A state procurement agency buys equipment by tender for the electronics workshops of technical colleges. The workshops need a benchtop gantry robot that puts dots of hot-melt glue on small assemblies without touching them. Students load it. It finds each part by its printed marks, then dispenses.

It stands in an existing guarded bench bay, indoors, and runs for one shift a day. Two people carry it in. College technicians maintain it with hand tools, so wearing parts must be standard sizes sold by more than one supplier, and everyday service must not mean taking the robot off its bench.

The maker is a machine builder with its own machining, sheet-metal, welding, finishing and electrical shops. It has suppliers for castings, extrusions, mouldings, forgings, heat treatment, grinding, springs and circuit boards.

| Need | Target or limit |
|---|---|
| Yearly volume | 300 |
| Area where marks are found and glue is placed | 250 × 250 mm |
| Height of glue points above the table | 10 to 80 mm |
| Load on the table | 10 kg |
| Load on the head, tools included | 5 kg |
| Speed | 500 mm/s level, 300 mm/s upright |
| Repeatability at the nozzle | ±0.05 mm |
| Bay, with everything at its end of travel (plugs and hoses aside) | 700 wide, 850 deep, 750 mm high |
| Mass | 70 kg at most |
| Glue | 120 °C, 0.4 MPa, from 30 cc barrels: 25.4 mm outside, 22.6 mm bore, luer-lock outlet to ISO 80369-7 |
| Supply | 220 V, 800 W; air at 0.6 MPa |
| Emergency stop (ISO 13850) | Removes drive power, heat and air; the head must not drop; release alone restarts nothing |

## Design

## Travel: the camera sets it

Nozzle and camera sit side by side, 67 mm apart in X and 11.5 mm in Y. Both must cover the 250 mm square, so X needs 250 + 67 = 317 mm and Y 262 mm. I take 370 and 300 mm. Z gets 100 mm, which puts the nozzle 3 to 103 mm above the table.

I want 500 mm/s within 25 mm of run: v²/2s = 5 m/s². Z gets 3 m/s², which takes 15 mm to reach 300 mm/s.

## Layout

| Choice | Taken | Alternative | Why the alternative loses |
|---|---|---|---|
| Y motion | Table moves under a fixed bridge | Bridge moves over a fixed table | Its guides stand some 600 mm apart, and it needs a drive on each side, or a stiff yoke under the table, to stay square |
| Base | Welded 40 × 40 × 3 tube under a sheet shell | 20 mm steel plate | 0.62 × 0.685 × 0.02 m × 7850 = 67 kg before anything stands on it |
| Beam | Channel with a closed cell behind | Open channel | About 50 times less stiff in torsion |
| X motor | Behind the beam, by belt | In line with the screw | It needs 146 mm past the bearing face and the beam has 76; X travel would fall below 300 mm, under the 317 needed |
| Screw lead | 10 mm | 5 mm | 500 mm/s would take 6000 rpm from a 3000 rpm motor |

## The beam must not twist

The loaded X carriage weighs about 10 kg, some 190 mm ahead of the beam's cell: 19 N m. The cell's walls are 3, 4 and 8 mm thick, which gives a torsion constant of 4A²/Σ(s/t) = 964,000 mm⁴. At mid-span the twist is TL/4GJ = 0.0001 rad, or 0.03 mm at the nozzle. An open channel has 18,700 mm⁴ and would drop it 1.5 mm. These figures ignore the beam's windows.

The beam is screwed between two 28 × 80 posts. Both are hollow, and the harness runs up the left one.

## Three axes from one set of parts

Each axis is a 96 mm wide channel with rail seats, a ball screw of 10 mm lead and an angular-contact pair at the motor end. The X and Y screws float in a 608 bearing at the far end; the short Z screw hangs from its pair.

Rated thrust is 2π × torque × 0.9 / lead. The moving masses are estimates.

| Axis | Mass and screw inertia | Estimate with rotor and friction | Rated thrust |
|---|---|---|---|
| Y, 200 W | (14 + 7.8 kg) × 5 = 109 N | 180 N | 360 N |
| X, 200 W | (10.2 + 2.9 kg) × 5 = 66 N | 150 N | 340 N after the belt |
| Z, 100 W | 5.9 kg × (9.8 + 3) + 1 kg × 3 = 79 N | 125 N | 180 N |

Y's peak of 1080 N would put 43 MPa into the bearing block's two 4 mm dowels even if its screws held nothing. Peak torque of 1.92 N m gives 19 MPa in the screw's 8 mm drive end. X and Y run on two 12 mm rails with four blocks, Z on one 15 mm rail with two.

A 10 mm lead runs backwards under the head's weight, so the Z motor has a spring-applied brake. The load on it is only 58 N × 10 mm / 2π = 0.09 N m.

On X and Y, switches trip 1 mm past the travel and urethane buffers meet at 3 mm. Z's buffers meet at 1 mm.

## A valve that throws the dot

A contact needle would have to dip for every dot. Here air lifts a 3 mm needle 1.5 mm, and a spring drives it back onto the nozzle's seat. The 12 mm piston, less its stem, gives 106 mm² × 0.6 MPa = 64 N against a spring of about 25 N shut and 27 N open.

Air at 0.4 MPa over the glue pushes the barrel's plug up with 401 mm² × 0.4 = 160 N. A swinging latch takes it: 160 N × 22 mm on the 6.9 × 6 mm section left beside its pivot hole is 85 MPa. The knob's clamping force adds to this and isn't worked out yet; some 520 N in all would make the latch yield, and if a hand can reach that, the latch must be thicker. At the bottom, two M3 screws tie the feed arm straight to the heater foot at 80 N each, so this thrust stays out of the valve stack.

The brass fluid block is at 120 °C. A phenolic block separates it from the cylinder, and a phenolic mount separates both heaters from the plate that carries the light.

## Materials and processes at 300 a year

The quantity is too small for casting dies or moulds. It does use hundreds of metres of profile: the Y and Z channels alone take 0.88 m a machine, or 263 m a year.

| Pieces | Material | Process and what it asks |
|---|---|---|
| Frame tubes | S235 | Sawn and welded |
| Frame pads | S235 | Laser-cut 2 mm too thick, then faced and drilled after welding |
| Shell, panels, hatches, covers, hood | Steel DC01, 1.2 to 2 mm | Laser, bend, weld, powder; 0.1 mm weld gaps; every edge that a hand meets is broken by 0.3 mm and checked before coating |
| Tray, chain bracket | Galvanised DX51D | Laser and bend |
| Key plate | Stainless 304 | Laser, polish |
| Posts, Y bed, beam, Z body | 6063-T6 | Extruded, sawn, milled; channel floor and rail seats faced in one set-up |
| Carriages, saddles, table, bearing blocks, motor plates, tool brackets, valve body | 6061-T6 | Milled |
| Bearing caps | S235 | Laser |
| Fluid block | Brass C360 | Milled |
| Needle | Stainless 420 | Turned, hardened, ground |
| Needle guide | PPS-GF40 | Turned |
| Seal block, valve mount | Phenolic laminate | Milled |
| Spring cap, barrel plug | 6061-T6 | Turned |
| Needle spring | Spring steel | Coiled |
| Interface board | FR4 | Etched and placed |

Rails, screws, bearings, servos, drives, belt, drag chain, regulators, 1/32 DIN temperature controllers, camera, nozzle and heaters are bought.

## Stop circuit, cables and air

The mushroom opens both channels of a safety relay. That drops the contactor, which cuts drives and heaters, and the dump valve vents the air. Only the reset key closes the relay again.

The harness climbs the left post, runs through the drag chain into the top of the Z housing, and hangs in loops that take up the Z stroke.

## Assembly and service

The shell drops over the welded frame. The Y axis, bridge and Z unit are built on the bench and bolted on in that order, followed by hood, chain and tools. The front panel goes in next, then the tray of electrics from below, the feet, the side hatches and the rear panel.

Side hatches open on the drives and boards. Two hatches under the beam open on the X nut's grease nipple, the rails and the switches. The hood lifts off for the belt. Hex keys undo them all.

## Check against the brief

| Target | Verdict |
|---|---|
| 300 a year | Met: no piece needs a casting die or mould |
| 250 × 250 mm | Travel met for nozzle and camera, with 1 mm to spare at the camera's left; focus on marks at every height to be tested |
| 10 to 80 mm high | Met: nozzle 3 to 103 mm; work passes under the Z housing up to 94 mm |
| 10 kg and 5 kg | Thrust met at rated torque; life of guides and screws to be tested |
| 500 and 300 mm/s | Met: 3000 and 1800 rpm, from motors rated for 3000 |
| ±0.05 mm | To be tested |
| Bay | Met: about 635 wide with the chain's loop, 744 deep over knobs and air filter, 648 high |
| 70 kg | To be tested: specified at 62 kg, the sum of its pieces; two people would lift 31 kg each, gripping under the base 45 mm off the bench, which needs a trial |
| Glue and barrel | Fit met: heater bore 25.6 mm, plug 22.4 mm; holding 120 °C and 0.4 MPa, and throwing dots clear of the nozzle, to be tested |
| 800 W | To be tested: 500 W of motors and 192 W at 24 V leave 108 W for losses |
| Emergency stop | Provided in the circuit; to be tested, also that the air of barrel and valve escapes back through their two regulators, or else these must change to a backflow type |
| Standard wearing parts | Partly missed: guides, bearings, belt and O-rings are standard; a second supplier of the needle's packing is to be confirmed; needle, needle guide, needle spring, nozzle and the ball screws' ends are special. The spring must become a catalogue size that fits a 10 mm bore over a 5 mm stem, with its force at 43.3 mm worked out again; will the agency accept drawings of the other four, so that other shops can make them? |
| Everyday service on the bench | Partly missed, the rest to be tested: the robot must slide forward in its bay to free the hood; 850 − 744 = 106 mm of room can't free side hatches 332 mm long, so a repair to drives or boards, which isn't everyday service, takes the robot out of the bay unless the bay's sides open; the Y nut is greased with table and cover off; the Z nut has no grease nipple and must get one within a grease gun's reach; the electrics tray comes out only with the robot on blocks |

Weak spots, which I accept, the Z stop only if it passes its test:

- A full-speed run onto the lower Z stop may put about 2.2 kN, or 250 MPa, into each of its four M4 screws; with two it would be 500 MPa. Z has only a software limit at the bottom, so this needs a test. The stop is 40 mm wide, which fills the room between the Z nut and the channel's wall.
- The valve body's screw counterbores leave a 0.8 mm wall.
- The nozzle tip stands only 4 mm below the fluid block, so it cannot reach into deep recesses.
- The beam cover comes off only after the Z unit.
- The harness has no connectors at the chain's ends.
- The long sheet parts don't suit the tumbler; their edges depend on hand brushing, and on the check before coating.

To the buyer: the model that follows still has the special needle spring. That spring, the Z nut's nipple, the latch's clamping load and the test of the lower Z stop hold up its release, and so does your answer on the drawings.

design.py (build123d, millimetres) builds the pieces and their assembly, and ends with product, the parts list, where each made piece names the folder of its shop programs. Part 1 of 5:

FILE: design.py
"""Benchtop dispensing gantry: a Y table under a fixed bridge that carries X, Z, a heated jet valve and a camera."""
import math
from collections import defaultdict, namedtuple
from functools import cache

from build123d import *


PX, NX, PY, NY, PZ, NZ = (1, 0, 0), (-1, 0, 0), (0, 1, 0), (0, -1, 0), (0, 0, 1), (0, 0, -1)
BOTH = (-1, 1)

# Metric screws: pitch, ISO 273 clearance hole, ISO 4762 head, its counterbore and its key
PITCH = {3: 0.5, 4: 0.7, 5: 0.8, 6: 1.0, 8: 1.25, 14: 2.0}
CLEAR = {3: 3.4, 4: 4.5, 5: 5.5, 6: 6.6, 8: 9.0, 14: 15.5}
HEAD = {3: 5.5, 4: 7.0, 5: 8.5, 6: 10.0, 8: 13.0}
COUNTERBORE = {3: 6.5, 4: 7.8, 5: 9.5, 6: 11.0}
KEY = {3: 2.5, 4: 3.0, 5: 4.0, 6: 5.0, 8: 6.0}
CLINCH = {3: (4.2, 6.3, 1.5), 4: (5.4, 7.9, 2)}  # self-clinching nuts: hole, body, height
LEAD_IN = 0.5
DOWEL_D, DOWEL_L = 4, 16
DOWEL_TIGHT, DOWEL_SLIP, DOWEL_DEPTH = DOWEL_D - 0.01, DOWEL_D + 0.02, 9  # reamed holes

# Sheet metal
COVER_T, SHELL_T, PANEL_T = 1.2, 1.5, 2.0
WELD_GAP = 0.1
EDGE_BREAK = 0.3  # of the cut edges that a hand meets

# Base
BASE_W, BASE_Z, DECK_Z = 620, 45, 185
NOSE_Y, REAR_Y, CHIN_END_Y = -340, 345, -296
NOSE_R, CHIN_R, LEAN = 25, 14, 6
INNER_X = BASE_W / 2 - SHELL_T
WINDOW_W, WINDOW_FLAT, WINDOW_Z, WINDOW_DROP = 575, 414, 150, 18
PANEL_Y, PANEL_R = -327, 12
PANEL_SCREWS = [(-281, 124), (0, 144), (281, 124)]
LIP = 22  # flanges of tray and shell
SIDE_SCREWS = [(y, BASE_Z + 14) for y in (-250, 20, 290)]
REAR_SCREWS_X, REAR_SCREWS_Z = (-280, -95, 95, 280), (BASE_Z + 14, DECK_Z - 14)
HATCH_AT, HATCH, HATCH_OPENING = (-30, 132.5), (332, 95), (300, 85)
HATCH_SCREWS = [(158 * i, 32 * j) for i in BOTH for j in BOTH]
RIB_X, RIB_SPAN, BED_GAP = 51, (-280, 335), 1

# Instruments on the front panel (x, z) and keys on the deck
BARREL_REGULATOR, VALVE_REGULATOR = (-229, 128), (-140, 128)
Regulator = namedtuple("Regulator", "body neck knob")
SMALL_REGULATOR, LARGE_REGULATOR = Regulator(30, 18, 26), Regulator(38, 24, 33)
PC_BUTTON, PC_BUTTON_D, BUTTON_D = (-188, 73), 12, 16
HEAT_BUTTONS = [(-95, 113), (86, 113)]
THERMOSTATS, THERMOSTAT_CUTOUT = [(-38, 113), (36, 113)], (45, 22.2)  # IEC 61554, 1/32 DIN
GAUGES, GAUGE_CUTOUT = [(145, 109), (215, 109)], (31, 31)
KEY_PLATE, KEY_PLATE_SIZE, KEY_WINDOW = (-264, -122), (48, 220), (28, 204)
KEYS_Y, STOP_Y = (-88, -48, -8, 32), 72
KEY_SCREWS = [(19 * i, 105 * j) for i in BOTH for j in (-1, 0, 1)]

# Welded frame
TUBE, TUBE_WALL, STAND_W, PAD_T, PAD_STOCK = 40, 3, 80, 10, 2
FRAME_Z = BASE_Z + PANEL_T
FRAME_X, FRAME_SPAN, CROSS_Y = 264, (-314, 326), (-190, 150)
FEET_Y, FOOT_D, FOOT_THREAD, FOOT_SLEEVE_D, FOOT_WAY = (-280, 290), 50, 14, 22, 54
TRAY_SCREWS_Y, CHIN_SCREW_Y = (-220, 0, 240), -302
BED_PAD, BED_BOLT_X = (108, 54), 14.5
POST_PAD_X, POST_PAD_L = (-58, 11), 94

# Bridge
POST_W, POST_D, POST_R, POST_TOP, POST_CAP_T = 28, 80, 1.5, 498, 3
POST_X, POST_Y, POST_Z = (BASE_W - POST_W) / 2, 195, DECK_Z - SHELL_T
POST_GAP, LINER_T = 0.5, 1  # between post and shell; of the grommet in the harness cap
POST_BORE, POST_BORE_R, POST_BOLT_Y = (20, 46), 3, 31.5
POST_DOWEL_X, POST_DOWEL_Y = -9.5, 27.5  # one dowel in each post; the beam's ends keep the posts from turning
BEAM_Z, BEAM_L = 453, BASE_W - 2 * POST_W
BEAM_CELL, BEAM_BACK_WALL = 40, 3  # the closed cell that takes the head's twist
BEAM_CAP_L, BEAM_CAP_SCREWS = 32, [(24, 30 * j) for j in BOTH]
SERVICE_X, SERVICE_Z, SERVICE_WINDOW, SERVICE_HATCH, SERVICE_SCREW_X = (-75, -400), 29, (110, 30), (130, 40), 60
HOOD_X, HOOD_Y, HOOD_Z, HOOD_R = (-310, -140), (177, 355), (405, 530), 27
HOOD_NOTCH, HOOD_TONGUE = (36, 19.5), (30, 72)
HOOD_SCREWS_Y, HOOD_FLOOR_SCREWS_Y = (-17, -6), (6, 17)

# One shape of channel and one set of bearings serve all three axes
# In an axis, x runs toward the motor from the face of the bearing block, and z rises from the channel's floor.
CHANNEL_W, CHANNEL_FLOOR, CHANNEL_WALL, CHANNEL_H, RAIL_SEAT = 96, 8, 4, 54, 1
BLOCK_W = CHANNEL_W - 2 * CHANNEL_WALL - 1
FLOOR_STOCK, BEAM_BACK = 0.5, -CHANNEL_FLOOR - BEAM_CELL
SCREW_H, SCREW_LEAD = 40, 10
JOURNAL_D, DRIVE_END_D = 10, 8
Bearing = namedtuple("Bearing", "bore outer width ring")
FIXED_BEARING, FLOATING_BEARING = Bearing(10, 26, 8, 16.5), Bearing(8, 22, 7, 12.5)  # 7000 and 608
BEARING_BLOCK_T, BEARING_SHOULDER, SHOULDER_D, BEARING_NIP = 20, 4, 21, 0.3
BEARING_CAP, BEARING_CAP_T, BEARING_CAP_PITCH = 36, 4, 26
BEARING_FOOT_X, BLOCK_FEET_Y, BEARING_DOWEL_X, BLOCK_DOWELS_Y = 7, (-38, 0, 38), 15, (-17, 17)
END_BLOCK_T, END_FLOAT = 12, 1
POST_SCREWS = [(32 * j, z) for j in BOTH for z in (18, 46)]
HUB_X = 30
# Past each end of X and Y a switch trips at 1, two buffers meet at 3, and they can give 5 before metal meets
OVERRUN, Z_OVERRUN = 3, 1
BUFFER_D, BUFFER_L, END_BUFFER_Y, HOME_BUFFER_Y = 12, 10, 17.5, 24
SWITCH_TRIP, SWITCH_SCREW_Y, SWITCH_PLUG, LEAD_HOLE_X, LEAD_HOLE_D = 1, 9, (5.5, 2), 16, 13
FLAG_LEG, FLAG_LEG_Z, FLAG_VANE, FLAG_VANE_Z, FLAG_SCREWS = 17, (12.5, 19.5), (4, 12), 5, [(7, 16), (13, 16)]
Guide = namedtuple("Guide", "rail_w rail_h pitch screw seat block_w block_h block_l gap holes thread")
MGN12 = Guide(12, 8, 25, 3, 3.5, 27, 13, 34.7, 3, [(7.5 * i, 10 * j) for i in BOTH for j in BOTH], 3.5)
EG15 = Guide(15, 12.5, 60, 4, 7.2, 34, 24, 40, 4.5, [(0, 13 * j) for j in BOTH], 6)
Nut = namedtuple("Nut", "screw body length flange flats flange_t circle bolt")
NUT_1210, NUT_1610 = Nut(12, 24, 32, 40, 30, 8, 32, 4), Nut(16, 28, 42, 48, 40, 10, 38, 5)
NUT_PLAY = 0.4  # in its bore, so that the nut finds the screw's line before it is bolted tight
Servo = namedtuple("Servo", "flange length pilot circle bolt shaft shaft_l flange_t")
SERVO_200, SERVO_100 = Servo(60, 72.5, 50, 70, 5, 14, 30, 7), Servo(40, 96, 30, 46, 4, 8, 25, 5)
RAIL_Y, GUIDE_BLOCKS_X = 29, (-14, 22)
CARRIAGE_L, CARRIAGE_W, CARRIAGE_BOSS_W, CARRIAGE_FOOT = 72, 86, 60, 9
SADDLE_L, SADDLE_T = CARRIAGE_L, 8
SADDLE_SCREWS = [(x, 24.5 * j) for x in GUIDE_BLOCKS_X for j in BOTH]
COVER_LIP, LIP_GROOVE = 11, (8, 4)

# Y axis
Y_ORIGIN, Y_SPAN = (0, 184, 148), (-420, 148)
Y_TRAVEL, Y_HOME, Y_CARRIAGE_TOP = 300, -BUFFER_L - OVERRUN - CARRIAGE_L / 2, 58
Y_RAIL_L, Y_RAIL_X = 395, -198.5
Y_MOTOR_X, MOTOR_PLATE_T, Y_MOTOR_PLATE_H = 74, 10, 70
Y_COVER_SPAN, Y_COVER_TOP, Y_COVER_NOTCH = (-422, 150), 74, (-397, -1)
Y_COVER_SCREWS = [(x, 44) for x in (-408, 30, 135)]
Y_CABLE_WINDOW, Y_FAR_LEAD_X = (116, 56, 30), -337
TABLE, TABLE_T, TABLE_Z, TABLE_Y = 300, 12, 240, -92
TABLE_SLOT_X, TABLE_SLOT_L = 59, 40

# X axis
HEAD_X, X_TRAVEL, X_HOME, X_CARRIAGE_TOP = -157, 370, Y_HOME, 55
X_ORIGIN = (HEAD_X + X_HOME, POST_Y + POST_D / 2 - CHANNEL_FLOOR, BEAM_Z)
X_SPAN = (X_ORIGIN[0] - BEAM_L / 2, X_ORIGIN[0] + BEAM_L / 2)
X_RAIL_L, X_RAIL_X = 470, -236
X_MOTOR_X, X_MOTOR_PLATE_W, X_MOTOR_PLATE_REAR, X_MOTOR_FEET_Y, BELT_TAKE_UP = 19, 68, 40, (-26, 26), 6
PULLEY_TEETH, BELT_PITCH, BELT_L, BELT_W, PULLEY_D = 20, 5, 350, 9, 30.7  # HTD 5M
BELT_CENTRES = (BELT_L - PULLEY_TEETH * BELT_PITCH) / 2
BELT_WINDOW, BACK_WINDOW = (48, 30, 44), (39, 48, 76)
X_COVER_TOP, X_COVER_NOTCH = POST_D - CHANNEL_FLOOR, (-467, -1)
X_COVER_SCREWS = [(x, 44) for x in (-478, 58)]
X_ARM_Y, X_ARM_W, X_ARM_SCREW_X, X_SADDLE_H, X_ARM_SINK = 57, 14, 30, 20, 6.5

# Z axis
Z_ORIGIN = (HEAD_X, X_ORIGIN[1] - X_CARRIAGE_TOP - X_SADDLE_H - CHANNEL_FLOOR, 483)
Z_SPAN, Z_TRAVEL = (-147, 162), 100
Z_SCREW_Y, Z_SCREW_H, Z_BLOCK = -20, 30, (44, 52)
Z_BEARING_FEET_Y, Z_MOTOR_FEET_Y = (-15, 15), (-9, 9)
Z_MOTOR_X, Z_MOTOR_PLATE_T = 65, 8
Z_RAIL_L, Z_RAIL_X, Z_RAIL_Y, Z_GUIDE_BLOCK_X = 197, -38.5, 26, 21
Z_CARRIAGE_X, Z_CARRIAGE_SPAN, Z_CARRIAGE_TOP = -39, (-42, 43), 55
Z_COLUMN_Y, Z_NUT_ARM_L, Z_NUT_ARM_Z, Z_CARRIAGE_GRIP = (7, 43.5), 24, 14, 20
Z_SADDLE_X, Z_SADDLE_H, Z_ARM_Y, ARM_W = 18, 37, 56, 12
Z_SADDLE_SCREWS = [(16 * i, y) for i in BOTH for y in (15, 35)]
Z_STOP, Z_STOP_Y, Z_STOP_SINK, Z_STOP_FEET_Y = (10, 20, 40), 13.5, 5, (-5, 5)
LOWER_STOP_W, LOWER_STOP_Y, LOWER_STOP_FEET_Y = 40, 23.5, (-15, -5, 5, 15)  # wider, as no switch guards the lower end
Z_SWITCH_X, Z_SWITCH_H = Z_CARRIAGE_X + Z_TRAVEL / 2 + Z_CARRIAGE_SPAN[1] + FLAG_VANE[1] + SWITCH_TRIP / 2, 38
Z_COVER_TOP, Z_COVER_R, Z_COVER_EDGE, Z_COVER_NOTCH = 89, 10, 4, (-103, 61)
Z_COVER_GAP, Z_COVER_SEAM_Z = 0.8, 62
Z_COVER_SCREWS = [(x, 14) for x in (-115, 105)]
Z_CABLE_WINDOW = (98, 34.5, 44, 18)
GROMMET_X, GROMMET_HOLE, FRONT_GROMMET_Y, SIDE_GROMMET_Z = 105, 18, -25, 65.5

# Drag chain 18 x 37; the headings are those of the links that leave the beam
CHAIN_PITCH, CHAIN_H, CHAIN_W, CHAIN_INSIDE, CHAIN_Y = 33.3, 23, 50, (37, 18), 206
CHAIN_START_X, CHAIN_LYING, CHAIN_BEND, CHAIN_FOOT = -110, 5, (-3, 41), 4
CHAIN_HEADINGS = [14, 42, 76, 111, 144, 168, 183, 185, 185, 184, 182, 180]
CHAIN_SCREWS, CHAIN_CLAMP_X = [(20, 10 * j) for j in BOTH], 14
BRACKET_X, BRACKET_D, BRACKET_H, BRACKET_EAR = (-21, 48), 88, 66, (14, 24, 42)
BRACKET_SCREWS = [(x, z) for x in (-10, 32) for z in (-14, -46)]

# Tool bar, valve plate, camera and light
BAR_W, BAR_H, BAR_T, BAR_ROWS = 130, 50, 10, (-17, 0, 17)
BAR_Y = Z_ORIGIN[1] - Z_CARRIAGE_TOP - Z_SADDLE_H - BAR_T
BAR_Z = Z_ORIGIN[2] + Z_CARRIAGE_X + Z_SADDLE_X
PLATE_X, PLATE_DROP, PLATE_T, PLATE_SCREW_X = (-65, 9), 151, 10, -3
PLATE_ROWS = BAR_ROWS[1:]
MOUNT_SCREWS = [(x, z) for x in (-54, -20) for z in (-134, -82)]
CAMERA_X, CAMERA, CAMERA_H, CAMERA_Z = 31, 29, 42, -17
CAMERA_BLOCK_L, CAMERA_BLOCK_H, CAMERA_BLOCK_SCREWS_Z = 36, 46, (-16, 16)
CAMERA_SCREWS = [(10 * i, z) for i in BOTH for z in (-6, 6)]
LIGHT, LIGHT_Y, LIGHT_PLUG = (46, 60, 45), -42, (-38, -8, 14)  # its plug: y of the lead, z of the socket and of the sleeve's end
LIGHT_BRACKET_X, LIGHT_BRACKET_Z, LIGHT_BRACKET_H = (-2, 53), -107, 30
LIGHT_BRACKET_T, LIGHT_FOOT, LIGHT_FOOT_T = 8, 22, 3
LIGHT_BRACKET_SCREWS = [(3.5, 7), (3.5, 24)]
LIGHT_SCREWS = [(CAMERA_X + 14.5 * i, -16) for i in BOTH]

# Jet valve
VALVE = (-193, -20, 297)
FLUID_X, FLUID_W, FLUID_H = (-13, 21), 28, 16
FEED_END, FEED_W, FEED_Z, FEED_D, FEED_AXIS_Z = -39, 16, (4, 13), 2.5, 7.5
FEED_FLANGE_L, FEED_SCREW_Y = 16, 9.5  # the flange that hangs the feed arm on the heater foot
CHAMBER_D, NOZZLE_SEAT = 4.2, (6.9, 1.8)  # for an O-ring of 1, squeezed by a fifth
SEAT_MOUTH_D, SEAT_LEAD_ANGLE, SEAT_EDGE_R = 7.4, 20, 0.5  # the ring's lead-in, ISO 3601-2
LUER_D, LUER_TAPER, LUER_L, LUER_GRIP, LUER_COLLAR = 4, 0.06, 7.5, 5, (7, 10.5, 2.1)  # ISO 80369-7; its collar: bore, outside, set-back
ADAPTER_THREAD_L, ADAPTER_H, ADAPTER_D, LUER_WAY = 3.5, 7, 6.5, 12
CARTRIDGE, PROBE, CARTRIDGE_SCREW_X = (-7.5, 5, 5, 22), (0, 8.5, 3, 12), 3  # y, z, diameter, length
STACK_SCREWS, STACK_SINK, STACK_NOTCH = [(-7, -9), (7, 9)], 3.5, 5
SEAL_BLOCK, SEAL_SEAT, PACKING = (22, 26, 10), (5.6, 1.8), (5.9, 2.4)
BODY_W, BODY_Y, BODY_H, BODY_SCREW = 26, (-14, 16), 31, (9, 17)
BODY_NOTCH, BODY_COUNTERBORE, BODY_SCREW_SINK = (9, 2, 3), 6.4, 3
BODY_Z = FLUID_H + SEAL_BLOCK[2]
CYLINDER_D, CYLINDER_FLOOR, CYLINDER_MOUTH, AIR_PORT_Z = 12, 7, (12.8, 60), 8.5
SOLENOID_W, SOLENOID_SCREWS, SOLENOID_PORTS_Z = 18, [(10 * j, 24) for j in BOTH], (15, 32)
NEEDLE_D, NEEDLE_L, NEEDLE_LIFT, NEEDLE_Z, NEEDLE_TAIL_D = 3, 85, 1.5, -1.83, 5
GUIDE_D, GUIDE_PILOT, GUIDE_PLAY, GUIDE_BORE, GUIDE_WEEP, WEEP_D = 8, 2, 0.02, NEEDLE_D + 0.05, 4, 2.5
GUIDE_END_PLAY = 0.2  # the stack screws clamp the seal block, never the guide
GUIDE_L = SEAL_BLOCK[2] + 2 * GUIDE_PILOT - GUIDE_END_PLAY
PISTON_H, PISTON_Z, PISTON_PLAY, PISTON_GROOVE = 6, 38.5, 0.08, (9.4, 2)
CAP_D, CAP_PITCH, CAP_THREAD_L, CAP_COLLAR, CAP_H, CAP_BORE = 14, 1, 6, (18, 2), 42, (10, 29)
SPRING_WIRE, SPRING_D, SPRING_COILS, SPRING_FREE = 1.1, 9.4, 16, 59
SPRING_Z = NEEDLE_Z + PISTON_Z + PISTON_H
SPRING_L = BODY_Z + BODY_H + CAP_BORE[1] - SPRING_Z
NOZZLE_D, NOZZLE_PITCH, NOZZLE_L, NOZZLE_HEAD_H, NOZZLE_FLATS, NOZZLE_TIP = 6, 0.5, 6, 2, 8, (1.5, 4)
CAP_RELIEF, NOZZLE_RELIEF, CAP_VENT = (12.6, 1.5), (5.3, NOZZLE_SEAT[1]), (1.5, 22)
NOZZLE_COLLAR = (6.8, 0.5)  # keeps the ring in the straight bore, past the lead-in
NOZZLE_BORE, NOZZLE_SEAT_Z, ORIFICE = 4, -0.88, 0.3
MOUNT_X, MOUNT_Z, MOUNT_STEP = (-45, 29), (13, 94), (-26, 28)
MOUNT_T = BAR_Y - PLATE_T - VALVE[1] - BODY_Y[1]

# Barrel of 30 cc in its heater
BARREL_X, BARREL_D, BARREL_BORE, BARREL_L, BARREL_RIM = -31, 25.4, 22.6, 118.5, 1.5
HEATER_W, HEATER_FRONT, HEATER_H = 31, -19, 96
HEATER_FOOT_H, HEATER_FOOT_SCREW, HEATER_SCREWS = 17, (7.5, 5), [(12 * i, 12) for i in BOTH]
PLUG_D, PLUG_L, PLUG_GROOVE, PLUG_COLLAR, PLUG_NECK, PLUG_PORT_Z = 22.4, 10, (19.3, 2.6), (28, 3), (20, 20), 14
PLUG_FLAT, PLUG_FLAT_L, DIMPLE_D, DIMPLE_ANGLE = 8.5, 12, 8, 120
DIMPLE_SLOPE = 0.5 / math.tan(math.radians(DIMPLE_ANGLE / 2))  # depth for each mm across
LATCH_W, LATCH_T, LATCH_Z, LATCH_SCREW_Z, LATCH_PIVOT_D = 13, 6, (-13, 36), -7, 6
LATCH_PIN, LATCH_PIN_X, LATCH_PIN_PROUD, KNOB_SCREW_L, KNOB_TIP_D = (3, 8), -3.5, 3, 14, 1
LATCH_PIN_HOLE = LATCH_PIN[0] - 0.01
LATCH_OPEN = 2 * math.degrees(math.atan(-LATCH_PIN_X / (LATCH_PIN[0] / 2 - LATCH_SCREW_Z)))

# Electrics on the tray: middle (x, y), and one of the two screws from the middle
Unit = namedtuple("Unit", "spots screw")
DRIVES = Unit([(150, 85), (150, 25), (150, -35)], (80, 0))
SUPPLY = Unit([(125, 215)], (105, 0))
COMPUTER = Unit([(-150, 272)], (81, 0))
CONTROLLER = Unit([(-150, 60)], (66, 0))
CONTACTOR = Unit([(-25, 225)], (29, 0))
SAFETY_RELAY = Unit([(135, 268)], (56, 0))
EARTH_BAR = Unit([(15, 270)], (42, 0))
TERMINALS = Unit([(10, 300)], (51, 0))
HEATER_TERMINALS = Unit([(110, -137)], TERMINALS.screw)
RELAYS = Unit([(208, -85), (208, -137)], (24, 0))
DUMP_VALVE = Unit([(-185, -135)], (26, 0))
TRAY_UNITS = {"Earth bar": EARTH_BAR, "Terminal strip": TERMINALS, "Heater terminals": HEATER_TERMINALS, "Heater relay": RELAYS,
              "Power supply": SUPPLY, "Motion controller": CONTROLLER, "Contactor": CONTACTOR, "Computer": COMPUTER,
              "Dump valve": DUMP_VALVE, "Servo drive": DRIVES, "Safety relay": SAFETY_RELAY}
EAR_T, DRIVE_PLUGS_Z = 2, (45, 61, 77, 96)
BOARD_AT, BOARD, BOARD_T, STANDOFF_H, STANDOFF_D = (-150, -50), (100, 70), 1.6, 10, 4.2
BOARD_HOLES = [(45 * i, 30 * j) for i in BOTH for j in BOTH]
EARTH_AT, BOND_AT, BOND_TURNS, LUG_L = (110, 315), (185, 305), (0, -40, 220, 180), 16
PANEL_EARTH, REAR_EARTH, SIDE_EARTH, FRAME_EARTH_Y = (180, 72), (250, 135), (250, 116), 255
BEAM_EARTH, Z_EARTH = (62, -CHANNEL_W / 2, -31), (150, 36.2, 0)

# Rear panel (x, z)
FAN_AT, FAN, FAN_T, FAN_PITCH = (190, 115), 80, 25, 71.5
INLET_AT, INLET_CUTOUT, INLET_SCREW_X = (100, 112), (28, 48), 20  # IEC 60320 C14
FILTER_AT, FILTER_SCREW_X, FILTER_HOLE = (-265, 140), 22, 16
PORT_WINDOW_Z, PORT_WINDOW = 84, (124, 24)


# ---------------------------------------------------------------- features

def facing(point, way):
    """A place whose z points along way."""
    return Plane(origin=point, x_dir=PY if way[0] else PX, z_dir=way).location


def drilled(d, depth, way, points):
    """Holes that enter at the points, in a face that looks along way."""
    with Locations(*[facing(p, way) for p in points]):
        Hole(d / 2, depth)


def tapped(size, depth, way, points):
    """Blind threads, drilled three pitches deeper."""
    drilled(size, depth, way, points)
    drilled(size - PITCH[size], depth + 3 * PITCH[size], way, points)


def blind(d, depth, way, points):
    """Holes that end in the drill's point."""
    drilled(d, depth, way, points)
    with Locations(*[facing(p, way) * Pos(0, 0, -depth) for p in points]):
        Cone(0, d / 2, d / 2 / math.tan(math.radians(59)), align=(Align.CENTER, Align.CENTER, Align.MAX), mode=Mode.SUBTRACT)


def counterbored(size, depth, sink, way, points):
    with Locations(*[facing(p, way) for p in points]):
        CounterBoreHole(CLEAR[size] / 2, COUNTERBORE[size] / 2, sink, depth)


def countersunk(size, depth, way, points):
    """For ISO 10642 heads."""
    with Locations(*[facing(p, way) for p in points]):
        CounterSinkHole(CLEAR[size] / 2, 1.12 * size, depth, 90)


def seat(d, depth, way, point):
    """A bore with its lead-in."""
    with Locations(facing(point, way)):
        CounterSinkHole(d / 2, d / 2 + LEAD_IN, depth, 90)


def patch(u, v, radius=0, mode=Mode.ADD):
    """A rectangle of a sketch, from and to in both directions."""
    with Locations((sum(u) / 2, sum(v) / 2)):
        if radius:
            RectangleRounded(abs(u[1] - u[0]), abs(v[1] - v[0]), radius, mode=mode)
        else:
            Rectangle(abs(u[1] - u[0]), abs(v[1] - v[0]), mode=mode)


def slab(x, y, z, mode=Mode.ADD):
    with Locations((sum(x) / 2, sum(y) / 2, sum(z) / 2)):
        Box(abs(x[1] - x[0]), abs(y[1] - y[0]), abs(z[1] - z[0]), mode=mode)


def boss(d, span, way=PZ, point=(0, 0, 0), mode=Mode.ADD):
    with Locations(facing(point, way) * Pos(0, 0, sum(span) / 2)):
        Cylinder(d / 2, span[1] - span[0], mode=mode)


def about(size, middle=0):
    return middle - size / 2, middle + size / 2


def square(pitch, u=0, v=0):
    return [(u + i * pitch / 2, v + j * pitch / 2) for i in BOTH for j in BOTH]


def bolt_square(circle, u=0, v=0):
    return square(circle / math.sqrt(2), u, v)


def hexagon(flats, z):
    with BuildSketch(Plane.XY.offset(z)) as sketch:
        RegularPolygon(flats / 2, 6, major_radius=False)
    return sketch.sketch


def half_section(points):
    """The outline (radius, z) of a round piece."""
    with BuildSketch(Plane.XZ) as sketch:
        Polygon(*points, align=None)
    return sketch.sketch


def inset(corners, t):
    """The line that runs t to the left of the corners."""
    points = [Vector(c) for c in corners]
    left = [Vector(PZ).cross(b - a).normalized() for a, b in zip(points, points[1:])]
    moved = [p + (a + b) * (t / (1 + a.dot(b))) for p, a, b in zip(points, left[:1] + left, left + left[-1:])]
    return [(p.X, p.Y) for p in moved]


def rounded_outline(plane, corners, radii):
    with BuildSketch(plane) as sketch:
        Polygon(*corners, align=None)
        for corner, radius in zip(corners, radii):
            if radius:
                fillet(sketch.vertices().sort_by_distance((*corner, 0))[0], radius)
    return sketch.sketch


def bent_section(plane, corners, t, radii=None):
    """A bent sheet seen along its bends: the outside runs anticlockwise through the corners, with these outside radii."""
    radii = radii or [2 * t] * (len(corners) - 2)
    return rounded_outline(plane, corners + inset(corners, t)[::-1], [0, *radii, 0, 0, *[r - t for r in radii[::-1]], 0])


# ---------------------------------------------------------------- frame

def make_frame_rail():
    with BuildPart() as rail:
        with BuildSketch(Plane.XZ.offset(-FRAME_SPAN[1])):
            Rectangle(TUBE, TUBE)
            Rectangle(TUBE - 2 * TUBE_WALL, TUBE - 2 * TUBE_WALL, mode=Mode.SUBTRACT)
        extrude(amount=FRAME_SPAN[1] - FRAME_SPAN[0])
        drilled(FOOT_SLEEVE_D + 0.2, TUBE, NZ, [(0, y, -TUBE / 2) for y in FEET_Y])
        drilled(4, TUBE_WALL, NZ, [(0, y, -TUBE / 2) for y in (CHIN_SCREW_Y, *TRAY_SCREWS_Y)])
    return rail.part


def tube_length(width, length):
    with BuildPart() as tube:
        with BuildSketch():
            Rectangle(width, TUBE)
            Rectangle(width - 2 * TUBE_WALL, TUBE - 2 * TUBE_WALL, mode=Mode.SUBTRACT)
        extrude(amount=length)
        drilled(CLEAR[4], TUBE_WALL, PY, [(0, TUBE / 2, length / 2)])  # vent for welding
    return tube.part


CROSS_L = 2 * FRAME_X - TUBE
BED_STAND_H = Y_ORIGIN[2] - CHANNEL_FLOOR - PAD_T - FRAME_Z - TUBE
POST_STAND_H = POST_Z - PAD_T - FRAME_Z - TUBE


def make_cross_tube():
    return tube_length(TUBE, CROSS_L)


def make_bed_stand():
    return tube_length(STAND_W, BED_STAND_H)


def make_post_stand():
    return tube_length(STAND_W, POST_STAND_H)


def make_bed_pad():
    with BuildPart() as pad:
        with BuildSketch():
            RectangleRounded(*BED_PAD, 3)
        extrude(amount=PAD_T)
        drilled(5, PAD_T, PZ, [(BED_BOLT_X * i, 0, PAD_T) for i in BOTH])
    return pad.part


def make_post_pad():
    with BuildPart() as pad:
        with BuildSketch():
            patch(POST_PAD_X, about(POST_PAD_L), 3)
            patch((-5, POST_W), about(POST_BORE[1]), 5, Mode.SUBTRACT)  # way for the harness
        extrude(amount=PAD_T)
        drilled(CLEAR[8], PAD_T, PZ, [(0, POST_BOLT_Y * j, PAD_T) for j in BOTH])
        drilled(DOWEL_TIGHT, PAD_T, PZ, [(POST_DOWEL_X, POST_DOWEL_Y, PAD_T)])
    return pad.part


# ---------------------------------------------------------------- shell, panels and tray

def shell_corners():
    """The outside of the shell (y, z), from its rear flange over the deck and the nose to under the chin."""
    nose = NOSE_Y + NOSE_R - NOSE_R * math.tan(math.radians(45 + LEAN / 2))
    chin = nose + (DECK_Z - BASE_Z) * math.tan(math.radians(LEAN))
    return [(REAR_Y, DECK_Z - LIP), (REAR_Y, DECK_Z), (nose, DECK_Z), (chin, BASE_Z), (CHIN_END_Y, BASE_Z)]


def fascia_y(z):
    return shell_corners()[2][0] + (DECK_Z - z) * math.tan(math.radians(LEAN))


def window_outline(plane, margin=0):
    """The front window, hanging from its top edge."""
    half, flat, foot = WINDOW_W / 2 - margin, WINDOW_FLAT / 2, -WINDOW_Z
    with BuildSketch(plane) as sketch:
        with BuildLine():
            Line((-flat, -margin), (flat, -margin))
            for i in BOTH:
                TangentArc((i * flat, -margin), (i * half, -WINDOW_DROP - margin), tangent=(i, 0))
            Polyline((half, -WINDOW_DROP - margin), (half, foot), (-half, foot), (-half, -WINDOW_DROP - margin))
        make_face()
    return sketch.sketch


def make_shell():
    lean = math.radians(LEAN)
    fascia = Plane(origin=(0, fascia_y(WINDOW_Z), WINDOW_Z), x_dir=PX, z_dir=(0, -math.cos(lean), -math.sin(lean)))
    with BuildPart() as shell:
        extrude(bent_section(Plane.YZ, shell_corners(), SHELL_T, [2 * SHELL_T, NOSE_R, CHIN_R]), BASE_W / 2, both=True)
        extrude(window_outline(fascia), 60, both=True, mode=Mode.SUBTRACT)
        with BuildSketch(Plane.XY.offset(DECK_Z)):
            patch(about(CHANNEL_W + 2 * BED_GAP), (Y_ORIGIN[1] + Y_SPAN[0] - BED_GAP, Y_ORIGIN[1] + Y_SPAN[1] + BED_GAP))
            with Locations(KEY_PLATE):
                RectangleRounded(*KEY_WINDOW, 5)
            for i in BOTH:  # the posts pass through to the frame's pads
                patch(about(POST_W + 2 * POST_GAP, i * POST_X), about(POST_D + 2 * POST_GAP, POST_Y))
        extrude(amount=-SHELL_T, mode=Mode.SUBTRACT)
        drilled(CLINCH[3][0], SHELL_T, PZ, [(KEY_PLATE[0] + x, KEY_PLATE[1] + y, DECK_Z) for x, y in KEY_SCREWS])
        drilled(CLINCH[3][0], SHELL_T, PY, [(x, REAR_Y, REAR_SCREWS_Z[1]) for x in REAR_SCREWS_X])
    return shell.part


def make_shell_side():
    t = SHELL_T + WELD_GAP
    inner = inset(shell_corners(), t)
    lip_z, chin_y = DECK_Z - LIP - WELD_GAP, CHIN_END_Y + WELD_GAP
    corners = [(REAR_Y - t, lip_z), *inner[1:4], (chin_y, BASE_Z + t), (chin_y, BASE_Z), (REAR_Y, BASE_Z), (REAR_Y, lip_z)]
    with BuildPart() as side:
        extrude(rounded_outline(Plane.YZ, corners, [0, SHELL_T, NOSE_R - t, CHIN_R - t]), SHELL_T / 2, both=True)
        with BuildSketch(Plane.YZ):
            with Locations(HATCH_AT):
                RectangleRounded(*HATCH_OPENING, 8)
            patch(about(POST_D + 2 * POST_GAP, POST_Y), (POST_Z - POST_GAP, DECK_Z))
        extrude(amount=SHELL_T, both=True, mode=Mode.SUBTRACT)
        drilled(CLINCH[3][0], SHELL_T, PX, [(SHELL_T / 2, HATCH_AT[0] + y, HATCH_AT[1] + z) for y, z in HATCH_SCREWS])
        drilled(CLEAR[4], SHELL_T, PX, [(SHELL_T / 2, y, z) for y, z in SIDE_SCREWS])
    return side.part


def make_hatch():
    """Lets the cooling air in. The left one opens on board, controller, dump valve and keys, the right one on drives and relays."""
    with BuildPart() as hatch:
        with BuildSketch(Plane.YZ):
            RectangleRounded(*HATCH, 8)
            with Locations((-50, 0)), GridLocations(12, 0, 14, 1):
                SlotOverall(44, 4, rotation=90, mode=Mode.SUBTRACT)
        extrude(amount=SHELL_T / 2, both=True)
        drilled(CLEAR[3], SHELL_T, PX, [(SHELL_T / 2, y, z) for y, z in HATCH_SCREWS])
    return hatch.part


def make_deck_rib():
    """Carries the deck's edge beside the Y bed, and stands on the bed's pads."""
    with BuildPart() as rib:
        with BuildSketch(Plane.YZ):
            patch(RIB_SPAN, (0, DECK_Z - SHELL_T - Y_ORIGIN[2] + CHANNEL_FLOOR), 3)
        extrude(amount=PANEL_T / 2, both=True)
    return rib.part


def make_reveal():
    """Closes the side of the window between the leaning fascia and the upright panel."""
    low, high, back = BASE_Z + CHIN_R + 1, WINDOW_Z - WINDOW_DROP, PANEL_Y + PANEL_T
    front = [fascia_y(z) + SHELL_T + WELD_GAP - back for z in (low, high)]
    with BuildPart() as reveal:
        with BuildSketch(Plane.YZ):
            Polygon((0, low - high), (0, 0), (front[1], 0), (front[0], low - high), align=None)
        extrude(amount=SHELL_T / 2, both=True)
    return reveal.part


def make_panel_frame():
    with BuildPart() as frame:
        with BuildSketch(Plane.XZ):
            patch(about(2 * (INNER_X - WELD_GAP)), (BASE_Z + CHIN_R + 1, DECK_Z - 9))
            patch(about(WINDOW_W - 27), (0, WINDOW_Z + 6), 5, Mode.SUBTRACT)
            patch(about(20), (PANEL_SCREWS[1][1] - 7, WINDOW_Z + 12), 3)
        extrude(amount=-PANEL_T)
        drilled(CLINCH[4][0], PANEL_T, NY, [(x, 0, z) for x, z in PANEL_SCREWS])
    return frame.part


def make_front_panel():
    corners = [(0, WINDOW_Z), (0, BASE_Z), (CHIN_END_Y - PANEL_Y, BASE_Z)]
    with BuildPart() as panel:
        extrude(bent_section(Plane.YZ, corners, PANEL_T, [PANEL_R]), WINDOW_W / 2, both=True)
        extrude(window_outline(Plane.XZ.shift_origin((0, 0, WINDOW_Z)), 0.5), 60, both=True, mode=Mode.INTERSECT)
        with BuildSketch(Plane.XZ):
            with Locations(*THERMOSTATS):
                Rectangle(*THERMOSTAT_CUTOUT)
            with Locations(*GAUGES):
                Rectangle(*GAUGE_CUTOUT)
            for spots, d in ((HEAT_BUTTONS, BUTTON_D), ([PC_BUTTON], PC_BUTTON_D),
                             ([BARREL_REGULATOR], SMALL_REGULATOR.neck), ([VALVE_REGULATOR], LARGE_REGULATOR.neck)):
                with Locations(*spots):
                    Circle(d / 2 + 0.2)
        extrude(amount=-PANEL_T, mode=Mode.SUBTRACT)
        drilled(CLEAR[4], PANEL_T, NY, [(x, 0, z) for x, z in PANEL_SCREWS])
        drilled(CLEAR[4], PANEL_T, NZ, [(i * FRAME_X, CHIN_SCREW_Y - PANEL_Y, BASE_Z) for i in BOTH])
    return panel.part


def make_key_plate():
    with BuildPart() as plate:
        with BuildSketch():
            RectangleRounded(*KEY_PLATE_SIZE, 2)
        extrude(amount=SHELL_T)
        drilled(BUTTON_D + 0.4, SHELL_T, PZ, [(0, y, SHELL_T) for y in (*KEYS_Y, STOP_Y)])
        drilled(CLEAR[3], SHELL_T, PZ, [(x, y, SHELL_T) for x, y in KEY_SCREWS])
    return plate.part


def unit_screws(unit):
    return [(x + i * unit.screw[0], y + i * unit.screw[1]) for x, y in unit.spots for i in BOTH]


def make_tray():
    front, bend = CHIN_END_Y + 2, 2 * PANEL_T
    across = [(-INNER_X, LIP), (-INNER_X, 0), (INNER_X, 0), (INNER_X, LIP)]
    with BuildPart() as tray:
        extrude(bent_section(Plane.XZ.offset(-front), across, PANEL_T), REAR_Y - bend - PANEL_T - front, dir=PY)
        extrude(bent_section(Plane.YZ, [(front, 0), (REAR_Y, 0), (REAR_Y, LIP)], PANEL_T), INNER_X - bend - PANEL_T, both=True)
        with BuildSketch(), Locations(*[(i * FRAME_X, y) for i in BOTH for y in FEET_Y]):
            RectangleRounded(FOOT_WAY, FOOT_WAY, 6)  # the tray drops past the feet
        extrude(amount=PANEL_T, mode=Mode.SUBTRACT)
        for i in BOTH:
            drilled(CLEAR[4], PANEL_T, NZ, [(i * FRAME_X, y, 0) for y in TRAY_SCREWS_Y])
            drilled(CLINCH[4][0], PANEL_T, (i, 0, 0), [(i * INNER_X, y, z - BASE_Z) for y, z in SIDE_SCREWS])
        drilled(CLINCH[3][0], PANEL_T, PY, [(x, REAR_Y, REAR_SCREWS_Z[0] - BASE_Z) for x in REAR_SCREWS_X])
        drilled(CLINCH[4][0], PANEL_T, NZ, [(x, y, 0) for unit in TRAY_UNITS.values() for x, y in unit_screws(unit)])
        drilled(4, PANEL_T, NZ, [(*EARTH_AT, 0), (*BOND_AT, 0)])
        drilled(STANDOFF_D, PANEL_T, NZ, [(BOARD_AT[0] + x, BOARD_AT[1] + y, 0) for x, y in BOARD_HOLES])
    return tray.part


def make_rear_panel():
    with BuildPart() as panel:
        with BuildSketch(Plane.XZ):
            patch(about(BASE_W), (BASE_Z, DECK_Z - 2 * SHELL_T), 2)
            with Locations(INLET_AT):
                RectangleRounded(*INLET_CUTOUT, 1, mode=Mode.SUBTRACT)
            with Locations((COMPUTER.spots[0][0], PORT_WINDOW_Z)):
                RectangleRounded(*PORT_WINDOW, 3, mode=Mode.SUBTRACT)
            for k in range(-4, 5):
                with Locations((FAN_AT[0], FAN_AT[1] + 8 * k)):
                    SlotOverall(round(2 * math.sqrt(38 ** 2 - (8 * k) ** 2)), 5, mode=Mode.SUBTRACT)
        extrude(amount=-SHELL_T)
        drilled(FILTER_HOLE, SHELL_T, NY, [(FILTER_AT[0], 0, FILTER_AT[1])])
        drilled(CLEAR[3], SHELL_T, NY, [(x, 0, z) for x in REAR_SCREWS_X for z in REAR_SCREWS_Z])
        drilled(CLEAR[4], SHELL_T, NY, [(x, 0, z) for x, z in square(FAN_PITCH, *FAN_AT)])
        for (x, z), reach in ((INLET_AT, INLET_SCREW_X), (FILTER_AT, FILTER_SCREW_X)):
            drilled(CLINCH[3][0], SHELL_T, NY, [(x + i * reach, 0, z) for i in BOTH])
    return panel.part


def make_interface_board():
    with BuildPart() as board:
        with BuildSketch():
            Rectangle(*BOARD)
        extrude(amount=BOARD_T)
        drilled(3.2, BOARD_T, PZ, [(x, y, BOARD_T) for x, y in BOARD_HOLES])
    return board.part


# ---------------------------------------------------------------- posts and hood

POST_L = POST_TOP - POST_Z


def post(side):
    """side: 1 on the right, -1 on the left. The beam's screws bear on the inner wall and are reached through the outer one."""
    screws = [(X_ORIGIN[1] - h - POST_Y, BEAM_Z + v - POST_Z) for v, h in POST_SCREWS]
    wall = (POST_W - POST_BORE[0]) / 2
    with BuildPart() as column:
        with BuildSketch():
            RectangleRounded(POST_W, POST_D, POST_R)
            RectangleRounded(*POST_BORE, POST_BORE_R, mode=Mode.SUBTRACT)
        extrude(amount=POST_L)
        tapped(8, 22, NZ, [(0, j * POST_BOLT_Y, 0) for j in BOTH])
        blind(DOWEL_SLIP, DOWEL_DEPTH, NZ, [(side * POST_DOWEL_X, side * POST_DOWEL_Y, 0)])
        tapped(3, 8, PZ, [(0, j * POST_BOLT_Y, POST_L) for j in BOTH])
        drilled(CLEAR[6], wall, (-side, 0, 0), [(-side * POST_W / 2, y, z) for y, z in screws])
        drilled(COUNTERBORE[6], wall, (side, 0, 0), [(side * POST_W / 2, y, z) for y, z in screws])
    return column.part


def make_left_post():
    return post(-1)


def make_right_post():
    return post(1)


def make_post_cap():
    with BuildPart() as cap:
        with BuildSketch():
            RectangleRounded(POST_W, POST_D, POST_R)
        extrude(amount=POST_CAP_T)
        countersunk(3, POST_CAP_T, PZ, [(0, j * POST_BOLT_Y, POST_CAP_T) for j in BOTH])
    return cap.part


def harness_way(grow):
    """The mouth of the left post's bore, under the hood."""
    front, back = HOOD_Y[0] + SHELL_T - POST_Y, POST_BORE[1] / 2
    patch(about(POST_BORE[0] + 2 * grow), (front - grow, back + grow), POST_BORE_R + grow)


def make_harness_cap():
    with BuildPart() as cap:
        add(make_post_cap())
        with BuildSketch():
            harness_way(LINER_T)
        extrude(amount=POST_CAP_T, mode=Mode.SUBTRACT)
    return cap.part


# The hood's pieces have their origin at its upper left corner
HOOD_W, HOOD_D, HOOD_H = (b - a for a, b in (HOOD_X, HOOD_Y, HOOD_Z))
HOOD_RISE = HOOD_R + 0.5
HOOD_SCREW_X = X_ORIGIN[0] - X_MOTOR_X - MOTOR_PLATE_T / 2 - HOOD_X[0]
HOOD_SCREWS, HOOD_FLOOR_SCREWS = ([(HOOD_SCREW_X, BEAM_Z - y - HOOD_Z[1]) for y in row] for row in (HOOD_SCREWS_Y, HOOD_FLOOR_SCREWS_Y))
BEHIND_POST, BEHIND_BEAM = POST_Y + POST_D / 2 + 1, X_ORIGIN[1] - BEAM_BACK + 1


def make_hood():
    corners = [(HOOD_W, -HOOD_H), (HOOD_W, 0), (0, 0), (0, -HOOD_H)]
    with BuildPart() as hood:
        extrude(bent_section(Plane.XZ, corners, SHELL_T, [2 * SHELL_T, HOOD_R]), HOOD_D, dir=PY)
        slab((0, HOOD_W), (0, BEHIND_POST - HOOD_Y[0]), (-HOOD_H, -HOOD_RISE), Mode.SUBTRACT)
        slab((POST_W, HOOD_W), (0, BEHIND_BEAM - HOOD_Y[0]), (-HOOD_H, -HOOD_RISE), Mode.SUBTRACT)
        with BuildSketch(Plane.YZ.offset(HOOD_W)):
            patch(about(HOOD_NOTCH[0], CHAIN_Y - HOOD_Y[0]), about(2 * HOOD_NOTCH[1], -HOOD_RISE), 3)  # lifts off the harness
        extrude(amount=-SHELL_T, mode=Mode.SUBTRACT)
    return hood.part


def hood_inside(height):
    t = SHELL_T + WELD_GAP
    return rounded_outline(Plane.XZ, [(HOOD_W - t, -height), (HOOD_W - t, -t), (t, -t), (t, -height)], [0, SHELL_T, HOOD_R - t])


def make_hood_front():
    with BuildPart() as front:
        extrude(hood_inside(HOOD_RISE), SHELL_T, dir=PY)
        with BuildSketch(Plane.XZ), Locations((X_ORIGIN[0] - X_COVER_SCREWS[1][0] - HOOD_X[0], -HOOD_RISE)):
            Rectangle(8, 4)  # passes over a screw of the beam cover
        extrude(amount=-SHELL_T, mode=Mode.SUBTRACT)
    return front.part


def make_hood_back():
    with BuildPart() as back:
        extrude(hood_inside(HOOD_H), SHELL_T, dir=NY)
        drilled(CLEAR[4], SHELL_T, PY, [(x, 0, z) for x, z in HOOD_SCREWS])
        with BuildSketch(Plane.XZ):
            with Locations((HOOD_W - 45, BEAM_Z - HOOD_Z[1])), GridLocations(10, 0, 6, 1):
                SlotOverall(50, 4, rotation=90)
            with Locations((HOOD_SCREW_X, -HOOD_H)):  # hangs the hood on the heads of the floor's screws
                SlotOverall(2 * (HOOD_FLOOR_SCREWS[0][1] + HOOD_H) + HEAD[4], HEAD[4] + 0.6, rotation=90)
        extrude(amount=SHELL_T, mode=Mode.SUBTRACT)
    return back.part


def make_hood_floor():
    """Guards the belt from below; its tongue has two screws of its own in the motor plate."""
    depth, margin, (tongue_w, tongue_h) = HOOD_Y[1] - BEHIND_POST, SHELL_T + 0.5, HOOD_TONGUE
    corners = [(-depth, -HOOD_H), (-SHELL_T, -HOOD_H), (-SHELL_T, tongue_h - HOOD_H)]
    with BuildPart() as floor:
        extrude(bent_section(Plane.YZ.offset(margin), corners, SHELL_T), HOOD_W - 2 * margin, dir=PX)
        slab((POST_W - 1, HOOD_W), (-depth, BEHIND_BEAM - HOOD_Y[1]), (-HOOD_H, 0), Mode.SUBTRACT)
        with BuildSketch(Plane.XZ):
            for i in BOTH:
                patch((HOOD_SCREW_X + i * tongue_w / 2, HOOD_SCREW_X + i * HOOD_W), (15 - HOOD_H, 0), 4)
        extrude(amount=2 * SHELL_T, mode=Mode.SUBTRACT)
        drilled(CLEAR[4], SHELL_T, PY, [(x, -SHELL_T, z) for x, z in HOOD_SCREWS + HOOD_FLOOR_SCREWS])
    return floor.part


# ---------------------------------------------------------------- drag chain's path

def chain_pins(headings):
    """Every pin of the chain (x, z), from the fixed end."""
    pins = [(CHAIN_START_X, BEAM_Z + CHANNEL_W / 2 + CHAIN_H / 2)]
    for heading in [0] * CHAIN_LYING + headings:
        x, z = pins[-1]
        pins.append((x + CHAIN_PITCH * math.cos(math.radians(heading)), z + CHAIN_PITCH * math.sin(math.radians(heading))))
    return pins


PINS = chain_pins(CHAIN_HEADINGS)
PINS[-1] = tuple(round(v, 1) for v in PINS[-1])
BRACKET_Z = PINS[-1][1] - CHAIN_H / 2 - CHAIN_FOOT


def chain_headings(travel):
    """The loop rolls along the chain at half the carriage's speed, and closes up until its end meets the bracket."""
    shape, shift, tighten = [0, *CHAIN_HEADINGS], 0, 1

    def heading(k):
        k = min(max(k, 0), len(shape) - 1)
        i = min(int(k), len(shape) - 2)
        return shape[i] + (shape[i + 1] - shape[i]) * (k - i)

    for _ in range(60):
        headings = [heading((k - 3.5 - shift) * tighten + 3.5) for k in range(1, len(shape))]
        x, z = chain_pins(headings)[-1]
        shift += (PINS[-1][0] + travel - x) / (2 * CHAIN_PITCH)
        tighten *= (z - PINS[0][1]) / (PINS[-1][1] - PINS[0][1])
    return headings


def chain_bends(headings):
    return [b - a for a, b in zip([0, *headings], headings)]

def make_chain_bracket():
    (left, right), bend, t = BRACKET_X, 2 * PANEL_T, PANEL_T
    across = [(left, 0), (right, 0), (right, BRACKET_D)]
    back_y = Z_ORIGIN[1] + CHANNEL_FLOOR
    with BuildPart() as bracket:
        extrude(bent_section(Plane.XY.offset(-BRACKET_H), across, t), BRACKET_H - bend - t, dir=PZ)
        extrude(bent_section(Plane.YZ.offset(left), [(BRACKET_D, 0), (0, 0), (0, -BRACKET_H)], t), right - left - bend - t, dir=PX)
        with BuildSketch(Plane.YZ.offset(right)):
            patch(BRACKET_EAR[:2], (-BRACKET_H, BRACKET_EAR[2]), 2)  # guides the chain
        extrude(amount=-t)
        drilled(CLEAR[4], t, NY, [(x, 0, z) for x, z in BRACKET_SCREWS])
        drilled(CLINCH[4][0], t, PZ, [(PINS[-1][0] - x - HEAD_X, CHAIN_Y + y - back_y, 0) for x, y in CHAIN_SCREWS])
    return bracket.part


# ---------------------------------------------------------------- the axes' channels

def rail_holes(guide, length):
    count = int((length - 10) // guide.pitch) + 1
    return [(k - (count - 1) / 2) * guide.pitch for k in range(count)]


def channel_outline(back=-CHANNEL_FLOOR, stock=0):
    """stock: the height of a land on the extruded floor, which is faced off in one set-up with the rail seats."""
    outer, inner, land = CHANNEL_W / 2, CHANNEL_W / 2 - CHANNEL_WALL, BLOCK_W / 2 - 0.5
    half = [(outer, back), (outer, CHANNEL_H), (inner, CHANNEL_H), (inner, 0), *([(land, 0), (land, stock)] if stock else [])]
    return half + [(-y, z) for y, z in half[::-1]]


def cell_outline():
    inner, back = CHANNEL_W / 2 - CHANNEL_WALL, BEAM_BACK + BEAM_BACK_WALL
    return [(inner, back), (inner, -CHANNEL_FLOOR), (-inner, -CHANNEL_FLOOR), (-inner, back)]


def rail_seats(guide, rail_l, rail_x, rails_y):
    """The outer flank of a seat is the rail's shoulder."""
    with BuildSketch() as seats, Locations(*[(rail_x, y - math.copysign(1, y)) for y in rails_y]):
        RectangleRounded(rail_l + 14, guide.rail_w + 2, 6.5)
    return seats.sketch


def channel(span, guide, rail_l, rail_x, rails_y, cover_screws, cell=False):
    """A length of the profile with its rail seats."""
    with BuildPart() as length:
        with BuildSketch(Plane.YZ.offset(span[0])):
            Polygon(*channel_outline(BEAM_BACK if cell else -CHANNEL_FLOOR), align=None)
            if cell:
                Polygon(*cell_outline(), align=None, mode=Mode.SUBTRACT)
        extrude(amount=span[1] - span[0])
        extrude(rail_seats(guide, rail_l, rail_x, rails_y), -RAIL_SEAT, mode=Mode.SUBTRACT)
        drilled(guide.screw, CHANNEL_FLOOR, PZ, [(rail_x + x, y, 0) for x in rail_holes(guide, rail_l) for y in rails_y])
        for j in BOTH:
            drilled(3, CHANNEL_WALL, (0, j, 0), [(x, j * CHANNEL_W / 2, z) for x, z in cover_screws])
    return length.part


def under(x, ys, middle=0):
    """A row of points on the channel's back."""
    return [(x, middle + y, -CHANNEL_FLOOR) for y in ys]


def sunk(points, depth):
    return [(x, y, z + depth) for x, y, z in points]


def switches(home, travel):
    """Where the home switch and the far limit switch stand: the flag's vane enters each just past the end of travel."""
    face = home - CARRIAGE_L / 2
    return face - FLAG_VANE[0] + SWITCH_TRIP, face - travel - FLAG_VANE[1] - SWITCH_TRIP


def switch_feet(spots):
    return [p for x in spots for p in under(x, about(2 * SWITCH_SCREW_Y))]


Y_RAILS, X_RAILS = (MGN12, Y_RAIL_L, Y_RAIL_X, about(2 * RAIL_Y)), (MGN12, X_RAIL_L, X_RAIL_X, about(2 * RAIL_Y))
Z_RAILS = (EG15, Z_RAIL_L, Z_RAIL_X, [Z_RAIL_Y])
Y_SWITCHES, X_SWITCHES = switches(Y_HOME, Y_TRAVEL), switches(X_HOME, X_TRAVEL)
Y_LEAD_HOLES, X_LEAD_HOLES = (Y_SWITCHES[0] + LEAD_HOLE_X, Y_FAR_LEAD_X), [x + LEAD_HOLE_X for x in X_SWITCHES]
BEARING_FEET = under(BEARING_FOOT_X, BLOCK_FEET_Y)
Y_END_FEET = under(Y_SPAN[0] + END_BLOCK_T / 2, BLOCK_FEET_Y)
Y_MOTOR_FEET = under(Y_MOTOR_X - MOTOR_PLATE_T / 2, about(72))
Y_BED_BOLTS = [(y - Y_ORIGIN[1], j * BED_BOLT_X, 0) for y in CROSS_Y for j in BOTH]
X_END_FEET = [under(X_SPAN[0] + END_BLOCK_T / 2, BLOCK_FEET_Y), under(X_SPAN[1] - END_BLOCK_T / 2, BLOCK_FEET_Y)]
X_MOTOR_FEET = [(X_MOTOR_X + MOTOR_PLATE_T / 2, y, 0) for y in X_MOTOR_FEET_Y]
Z_BEARING_FEET = under(BEARING_FOOT_X, Z_BEARING_FEET_Y, Z_SCREW_Y)
Z_MOTOR_FEET = under(Z_MOTOR_X - Z_MOTOR_PLATE_T / 2, Z_MOTOR_FEET_Y, Z_SCREW_Y)
Z_STOP_FEET = under(Z_RAIL_X - (Z_RAIL_L + Z_STOP[0]) / 2, LOWER_STOP_FEET_Y, LOWER_STOP_Y)
Z_STOP_FEET += under(Z_RAIL_X + (Z_RAIL_L + Z_STOP[0]) / 2, Z_STOP_FEET_Y, Z_STOP_Y)
Z_SWITCH_FEET = [(Z_SWITCH_X, CHANNEL_W / 2, Z_SWITCH_H + j * SWITCH_SCREW_Y) for j in BOTH]
X_DOWELS = under(BEARING_DOWEL_X, BLOCK_DOWELS_Y)
Y_DOWELS = X_DOWELS + under(Y_MOTOR_X - MOTOR_PLATE_T / 2, BLOCK_DOWELS_Y)
Z_DOWELS = [p for x in (BEARING_DOWEL_X, Z_MOTOR_X - Z_MOTOR_PLATE_T / 2) for p in under(x, BLOCK_DOWELS_Y, Z_SCREW_Y)]
Z_BACK_DOWELS = [(BEAM_Z + i * X_ARM_Y - Z_ORIGIN[2], 0, 0) for i in BOTH]
BEAM_CAP_FEET = [(X_SPAN[0] + x, y, BEAM_BACK) for x, y in BEAM_CAP_SCREWS]
SERVICE_FEET = [(x + i * SERVICE_SCREW_X, CHANNEL_W / 2, SERVICE_Z) for x in SERVICE_X for i in BOTH]


def make_y_bed():
    with BuildPart() as bed:
        add(channel(Y_SPAN, *Y_RAILS, Y_COVER_SCREWS))
        with BuildSketch(), Locations((Y_CABLE_WINDOW[0], 0)):
            RectangleRounded(*Y_CABLE_WINDOW[1:], 7)
        extrude(amount=-CHANNEL_FLOOR, mode=Mode.SUBTRACT)
        countersunk(5, CHANNEL_FLOOR, PZ, Y_BED_BOLTS)
        drilled(LEAD_HOLE_D, CHANNEL_FLOOR, PZ, [(x, 0, 0) for x in Y_LEAD_HOLES])
        drilled(CLEAR[5], CHANNEL_FLOOR, NZ, BEARING_FEET + Y_END_FEET + Y_MOTOR_FEET)
        drilled(DOWEL_TIGHT, CHANNEL_FLOOR, NZ, Y_DOWELS)
        countersunk(3, CHANNEL_FLOOR, NZ, switch_feet(Y_SWITCHES))
    return bed.part


def make_beam():
    """The channel with a closed cell behind it; the screws in its floor are reached through the cell's back wall."""
    with BuildPart() as beam:
        add(channel(X_SPAN, *X_RAILS, X_COVER_SCREWS, cell=True))
        for z, t, (x, *size) in ((-CHANNEL_FLOOR, CHANNEL_FLOOR, BELT_WINDOW), (BEAM_BACK, BEAM_BACK_WALL, BACK_WINDOW)):
            with BuildSketch(Plane.XY.offset(z)), Locations((x, 0)):
                RectangleRounded(*size, 6.5)
            extrude(amount=t, mode=Mode.SUBTRACT)
        with BuildSketch(Plane.XZ.offset(-CHANNEL_W / 2)), Locations(*[(x, SERVICE_Z) for x in SERVICE_X]):
            RectangleRounded(*SERVICE_WINDOW, 6.5)
        extrude(amount=CHANNEL_WALL, mode=Mode.SUBTRACT)
        for size, feet in ((5, BEARING_FEET + X_END_FEET[0] + X_END_FEET[1]), (3, switch_feet(X_SWITCHES))):
            drilled(CLEAR[size], CHANNEL_FLOOR, NZ, feet)
            drilled(COUNTERBORE[size], BEAM_BACK_WALL, NZ, [(x, y, BEAM_BACK) for x, y, _ in feet])
        drilled(DOWEL_TIGHT, CHANNEL_FLOOR, NZ, X_DOWELS)
        drilled(LEAD_HOLE_D, CHANNEL_FLOOR, PZ, [(x, 0, 0) for x in X_LEAD_HOLES])
        countersunk(5, CHANNEL_FLOOR, PZ, X_MOTOR_FEET)
        chain_end = [(X_ORIGIN[0] - CHAIN_START_X + x, -CHANNEL_W / 2, X_ORIGIN[1] - CHAIN_Y + y) for x, y in CHAIN_SCREWS]
        drilled(4, CHANNEL_WALL, NY, [*chain_end, BEAM_EARTH])
        drilled(3, CHANNEL_WALL, PY, SERVICE_FEET)
        drilled(3, BEAM_BACK_WALL, NZ, BEAM_CAP_FEET)
    return beam.part


def make_beam_hatch():
    """Under the beam, one at each end of travel: they open on the nut's grease nipple, the rails and the switches."""
    with BuildPart() as hatch:
        with BuildSketch():
            RectangleRounded(*SERVICE_HATCH, 4)
        extrude(amount=COVER_T)
        drilled(CLEAR[3], COVER_T, NZ, [(i * SERVICE_SCREW_X, 0, 0) for i in BOTH])
    return hatch.part


def make_beam_end_cap():
    """Closes the cell beside the right post; its foot is screwed to the beam's back."""
    back, face = BEAM_BACK - COVER_T, -2 * COVER_T
    corners = [(face, -CHANNEL_FLOOR - 0.5), (face, back), (BEAM_CAP_L, back)]
    with BuildPart() as cap:
        extrude(bent_section(Plane.XZ, corners, COVER_T), CHANNEL_W / 2, both=True)
        drilled(CLEAR[3], COVER_T, NZ, [(x, y, back) for x, y in BEAM_CAP_SCREWS])
    return cap.part
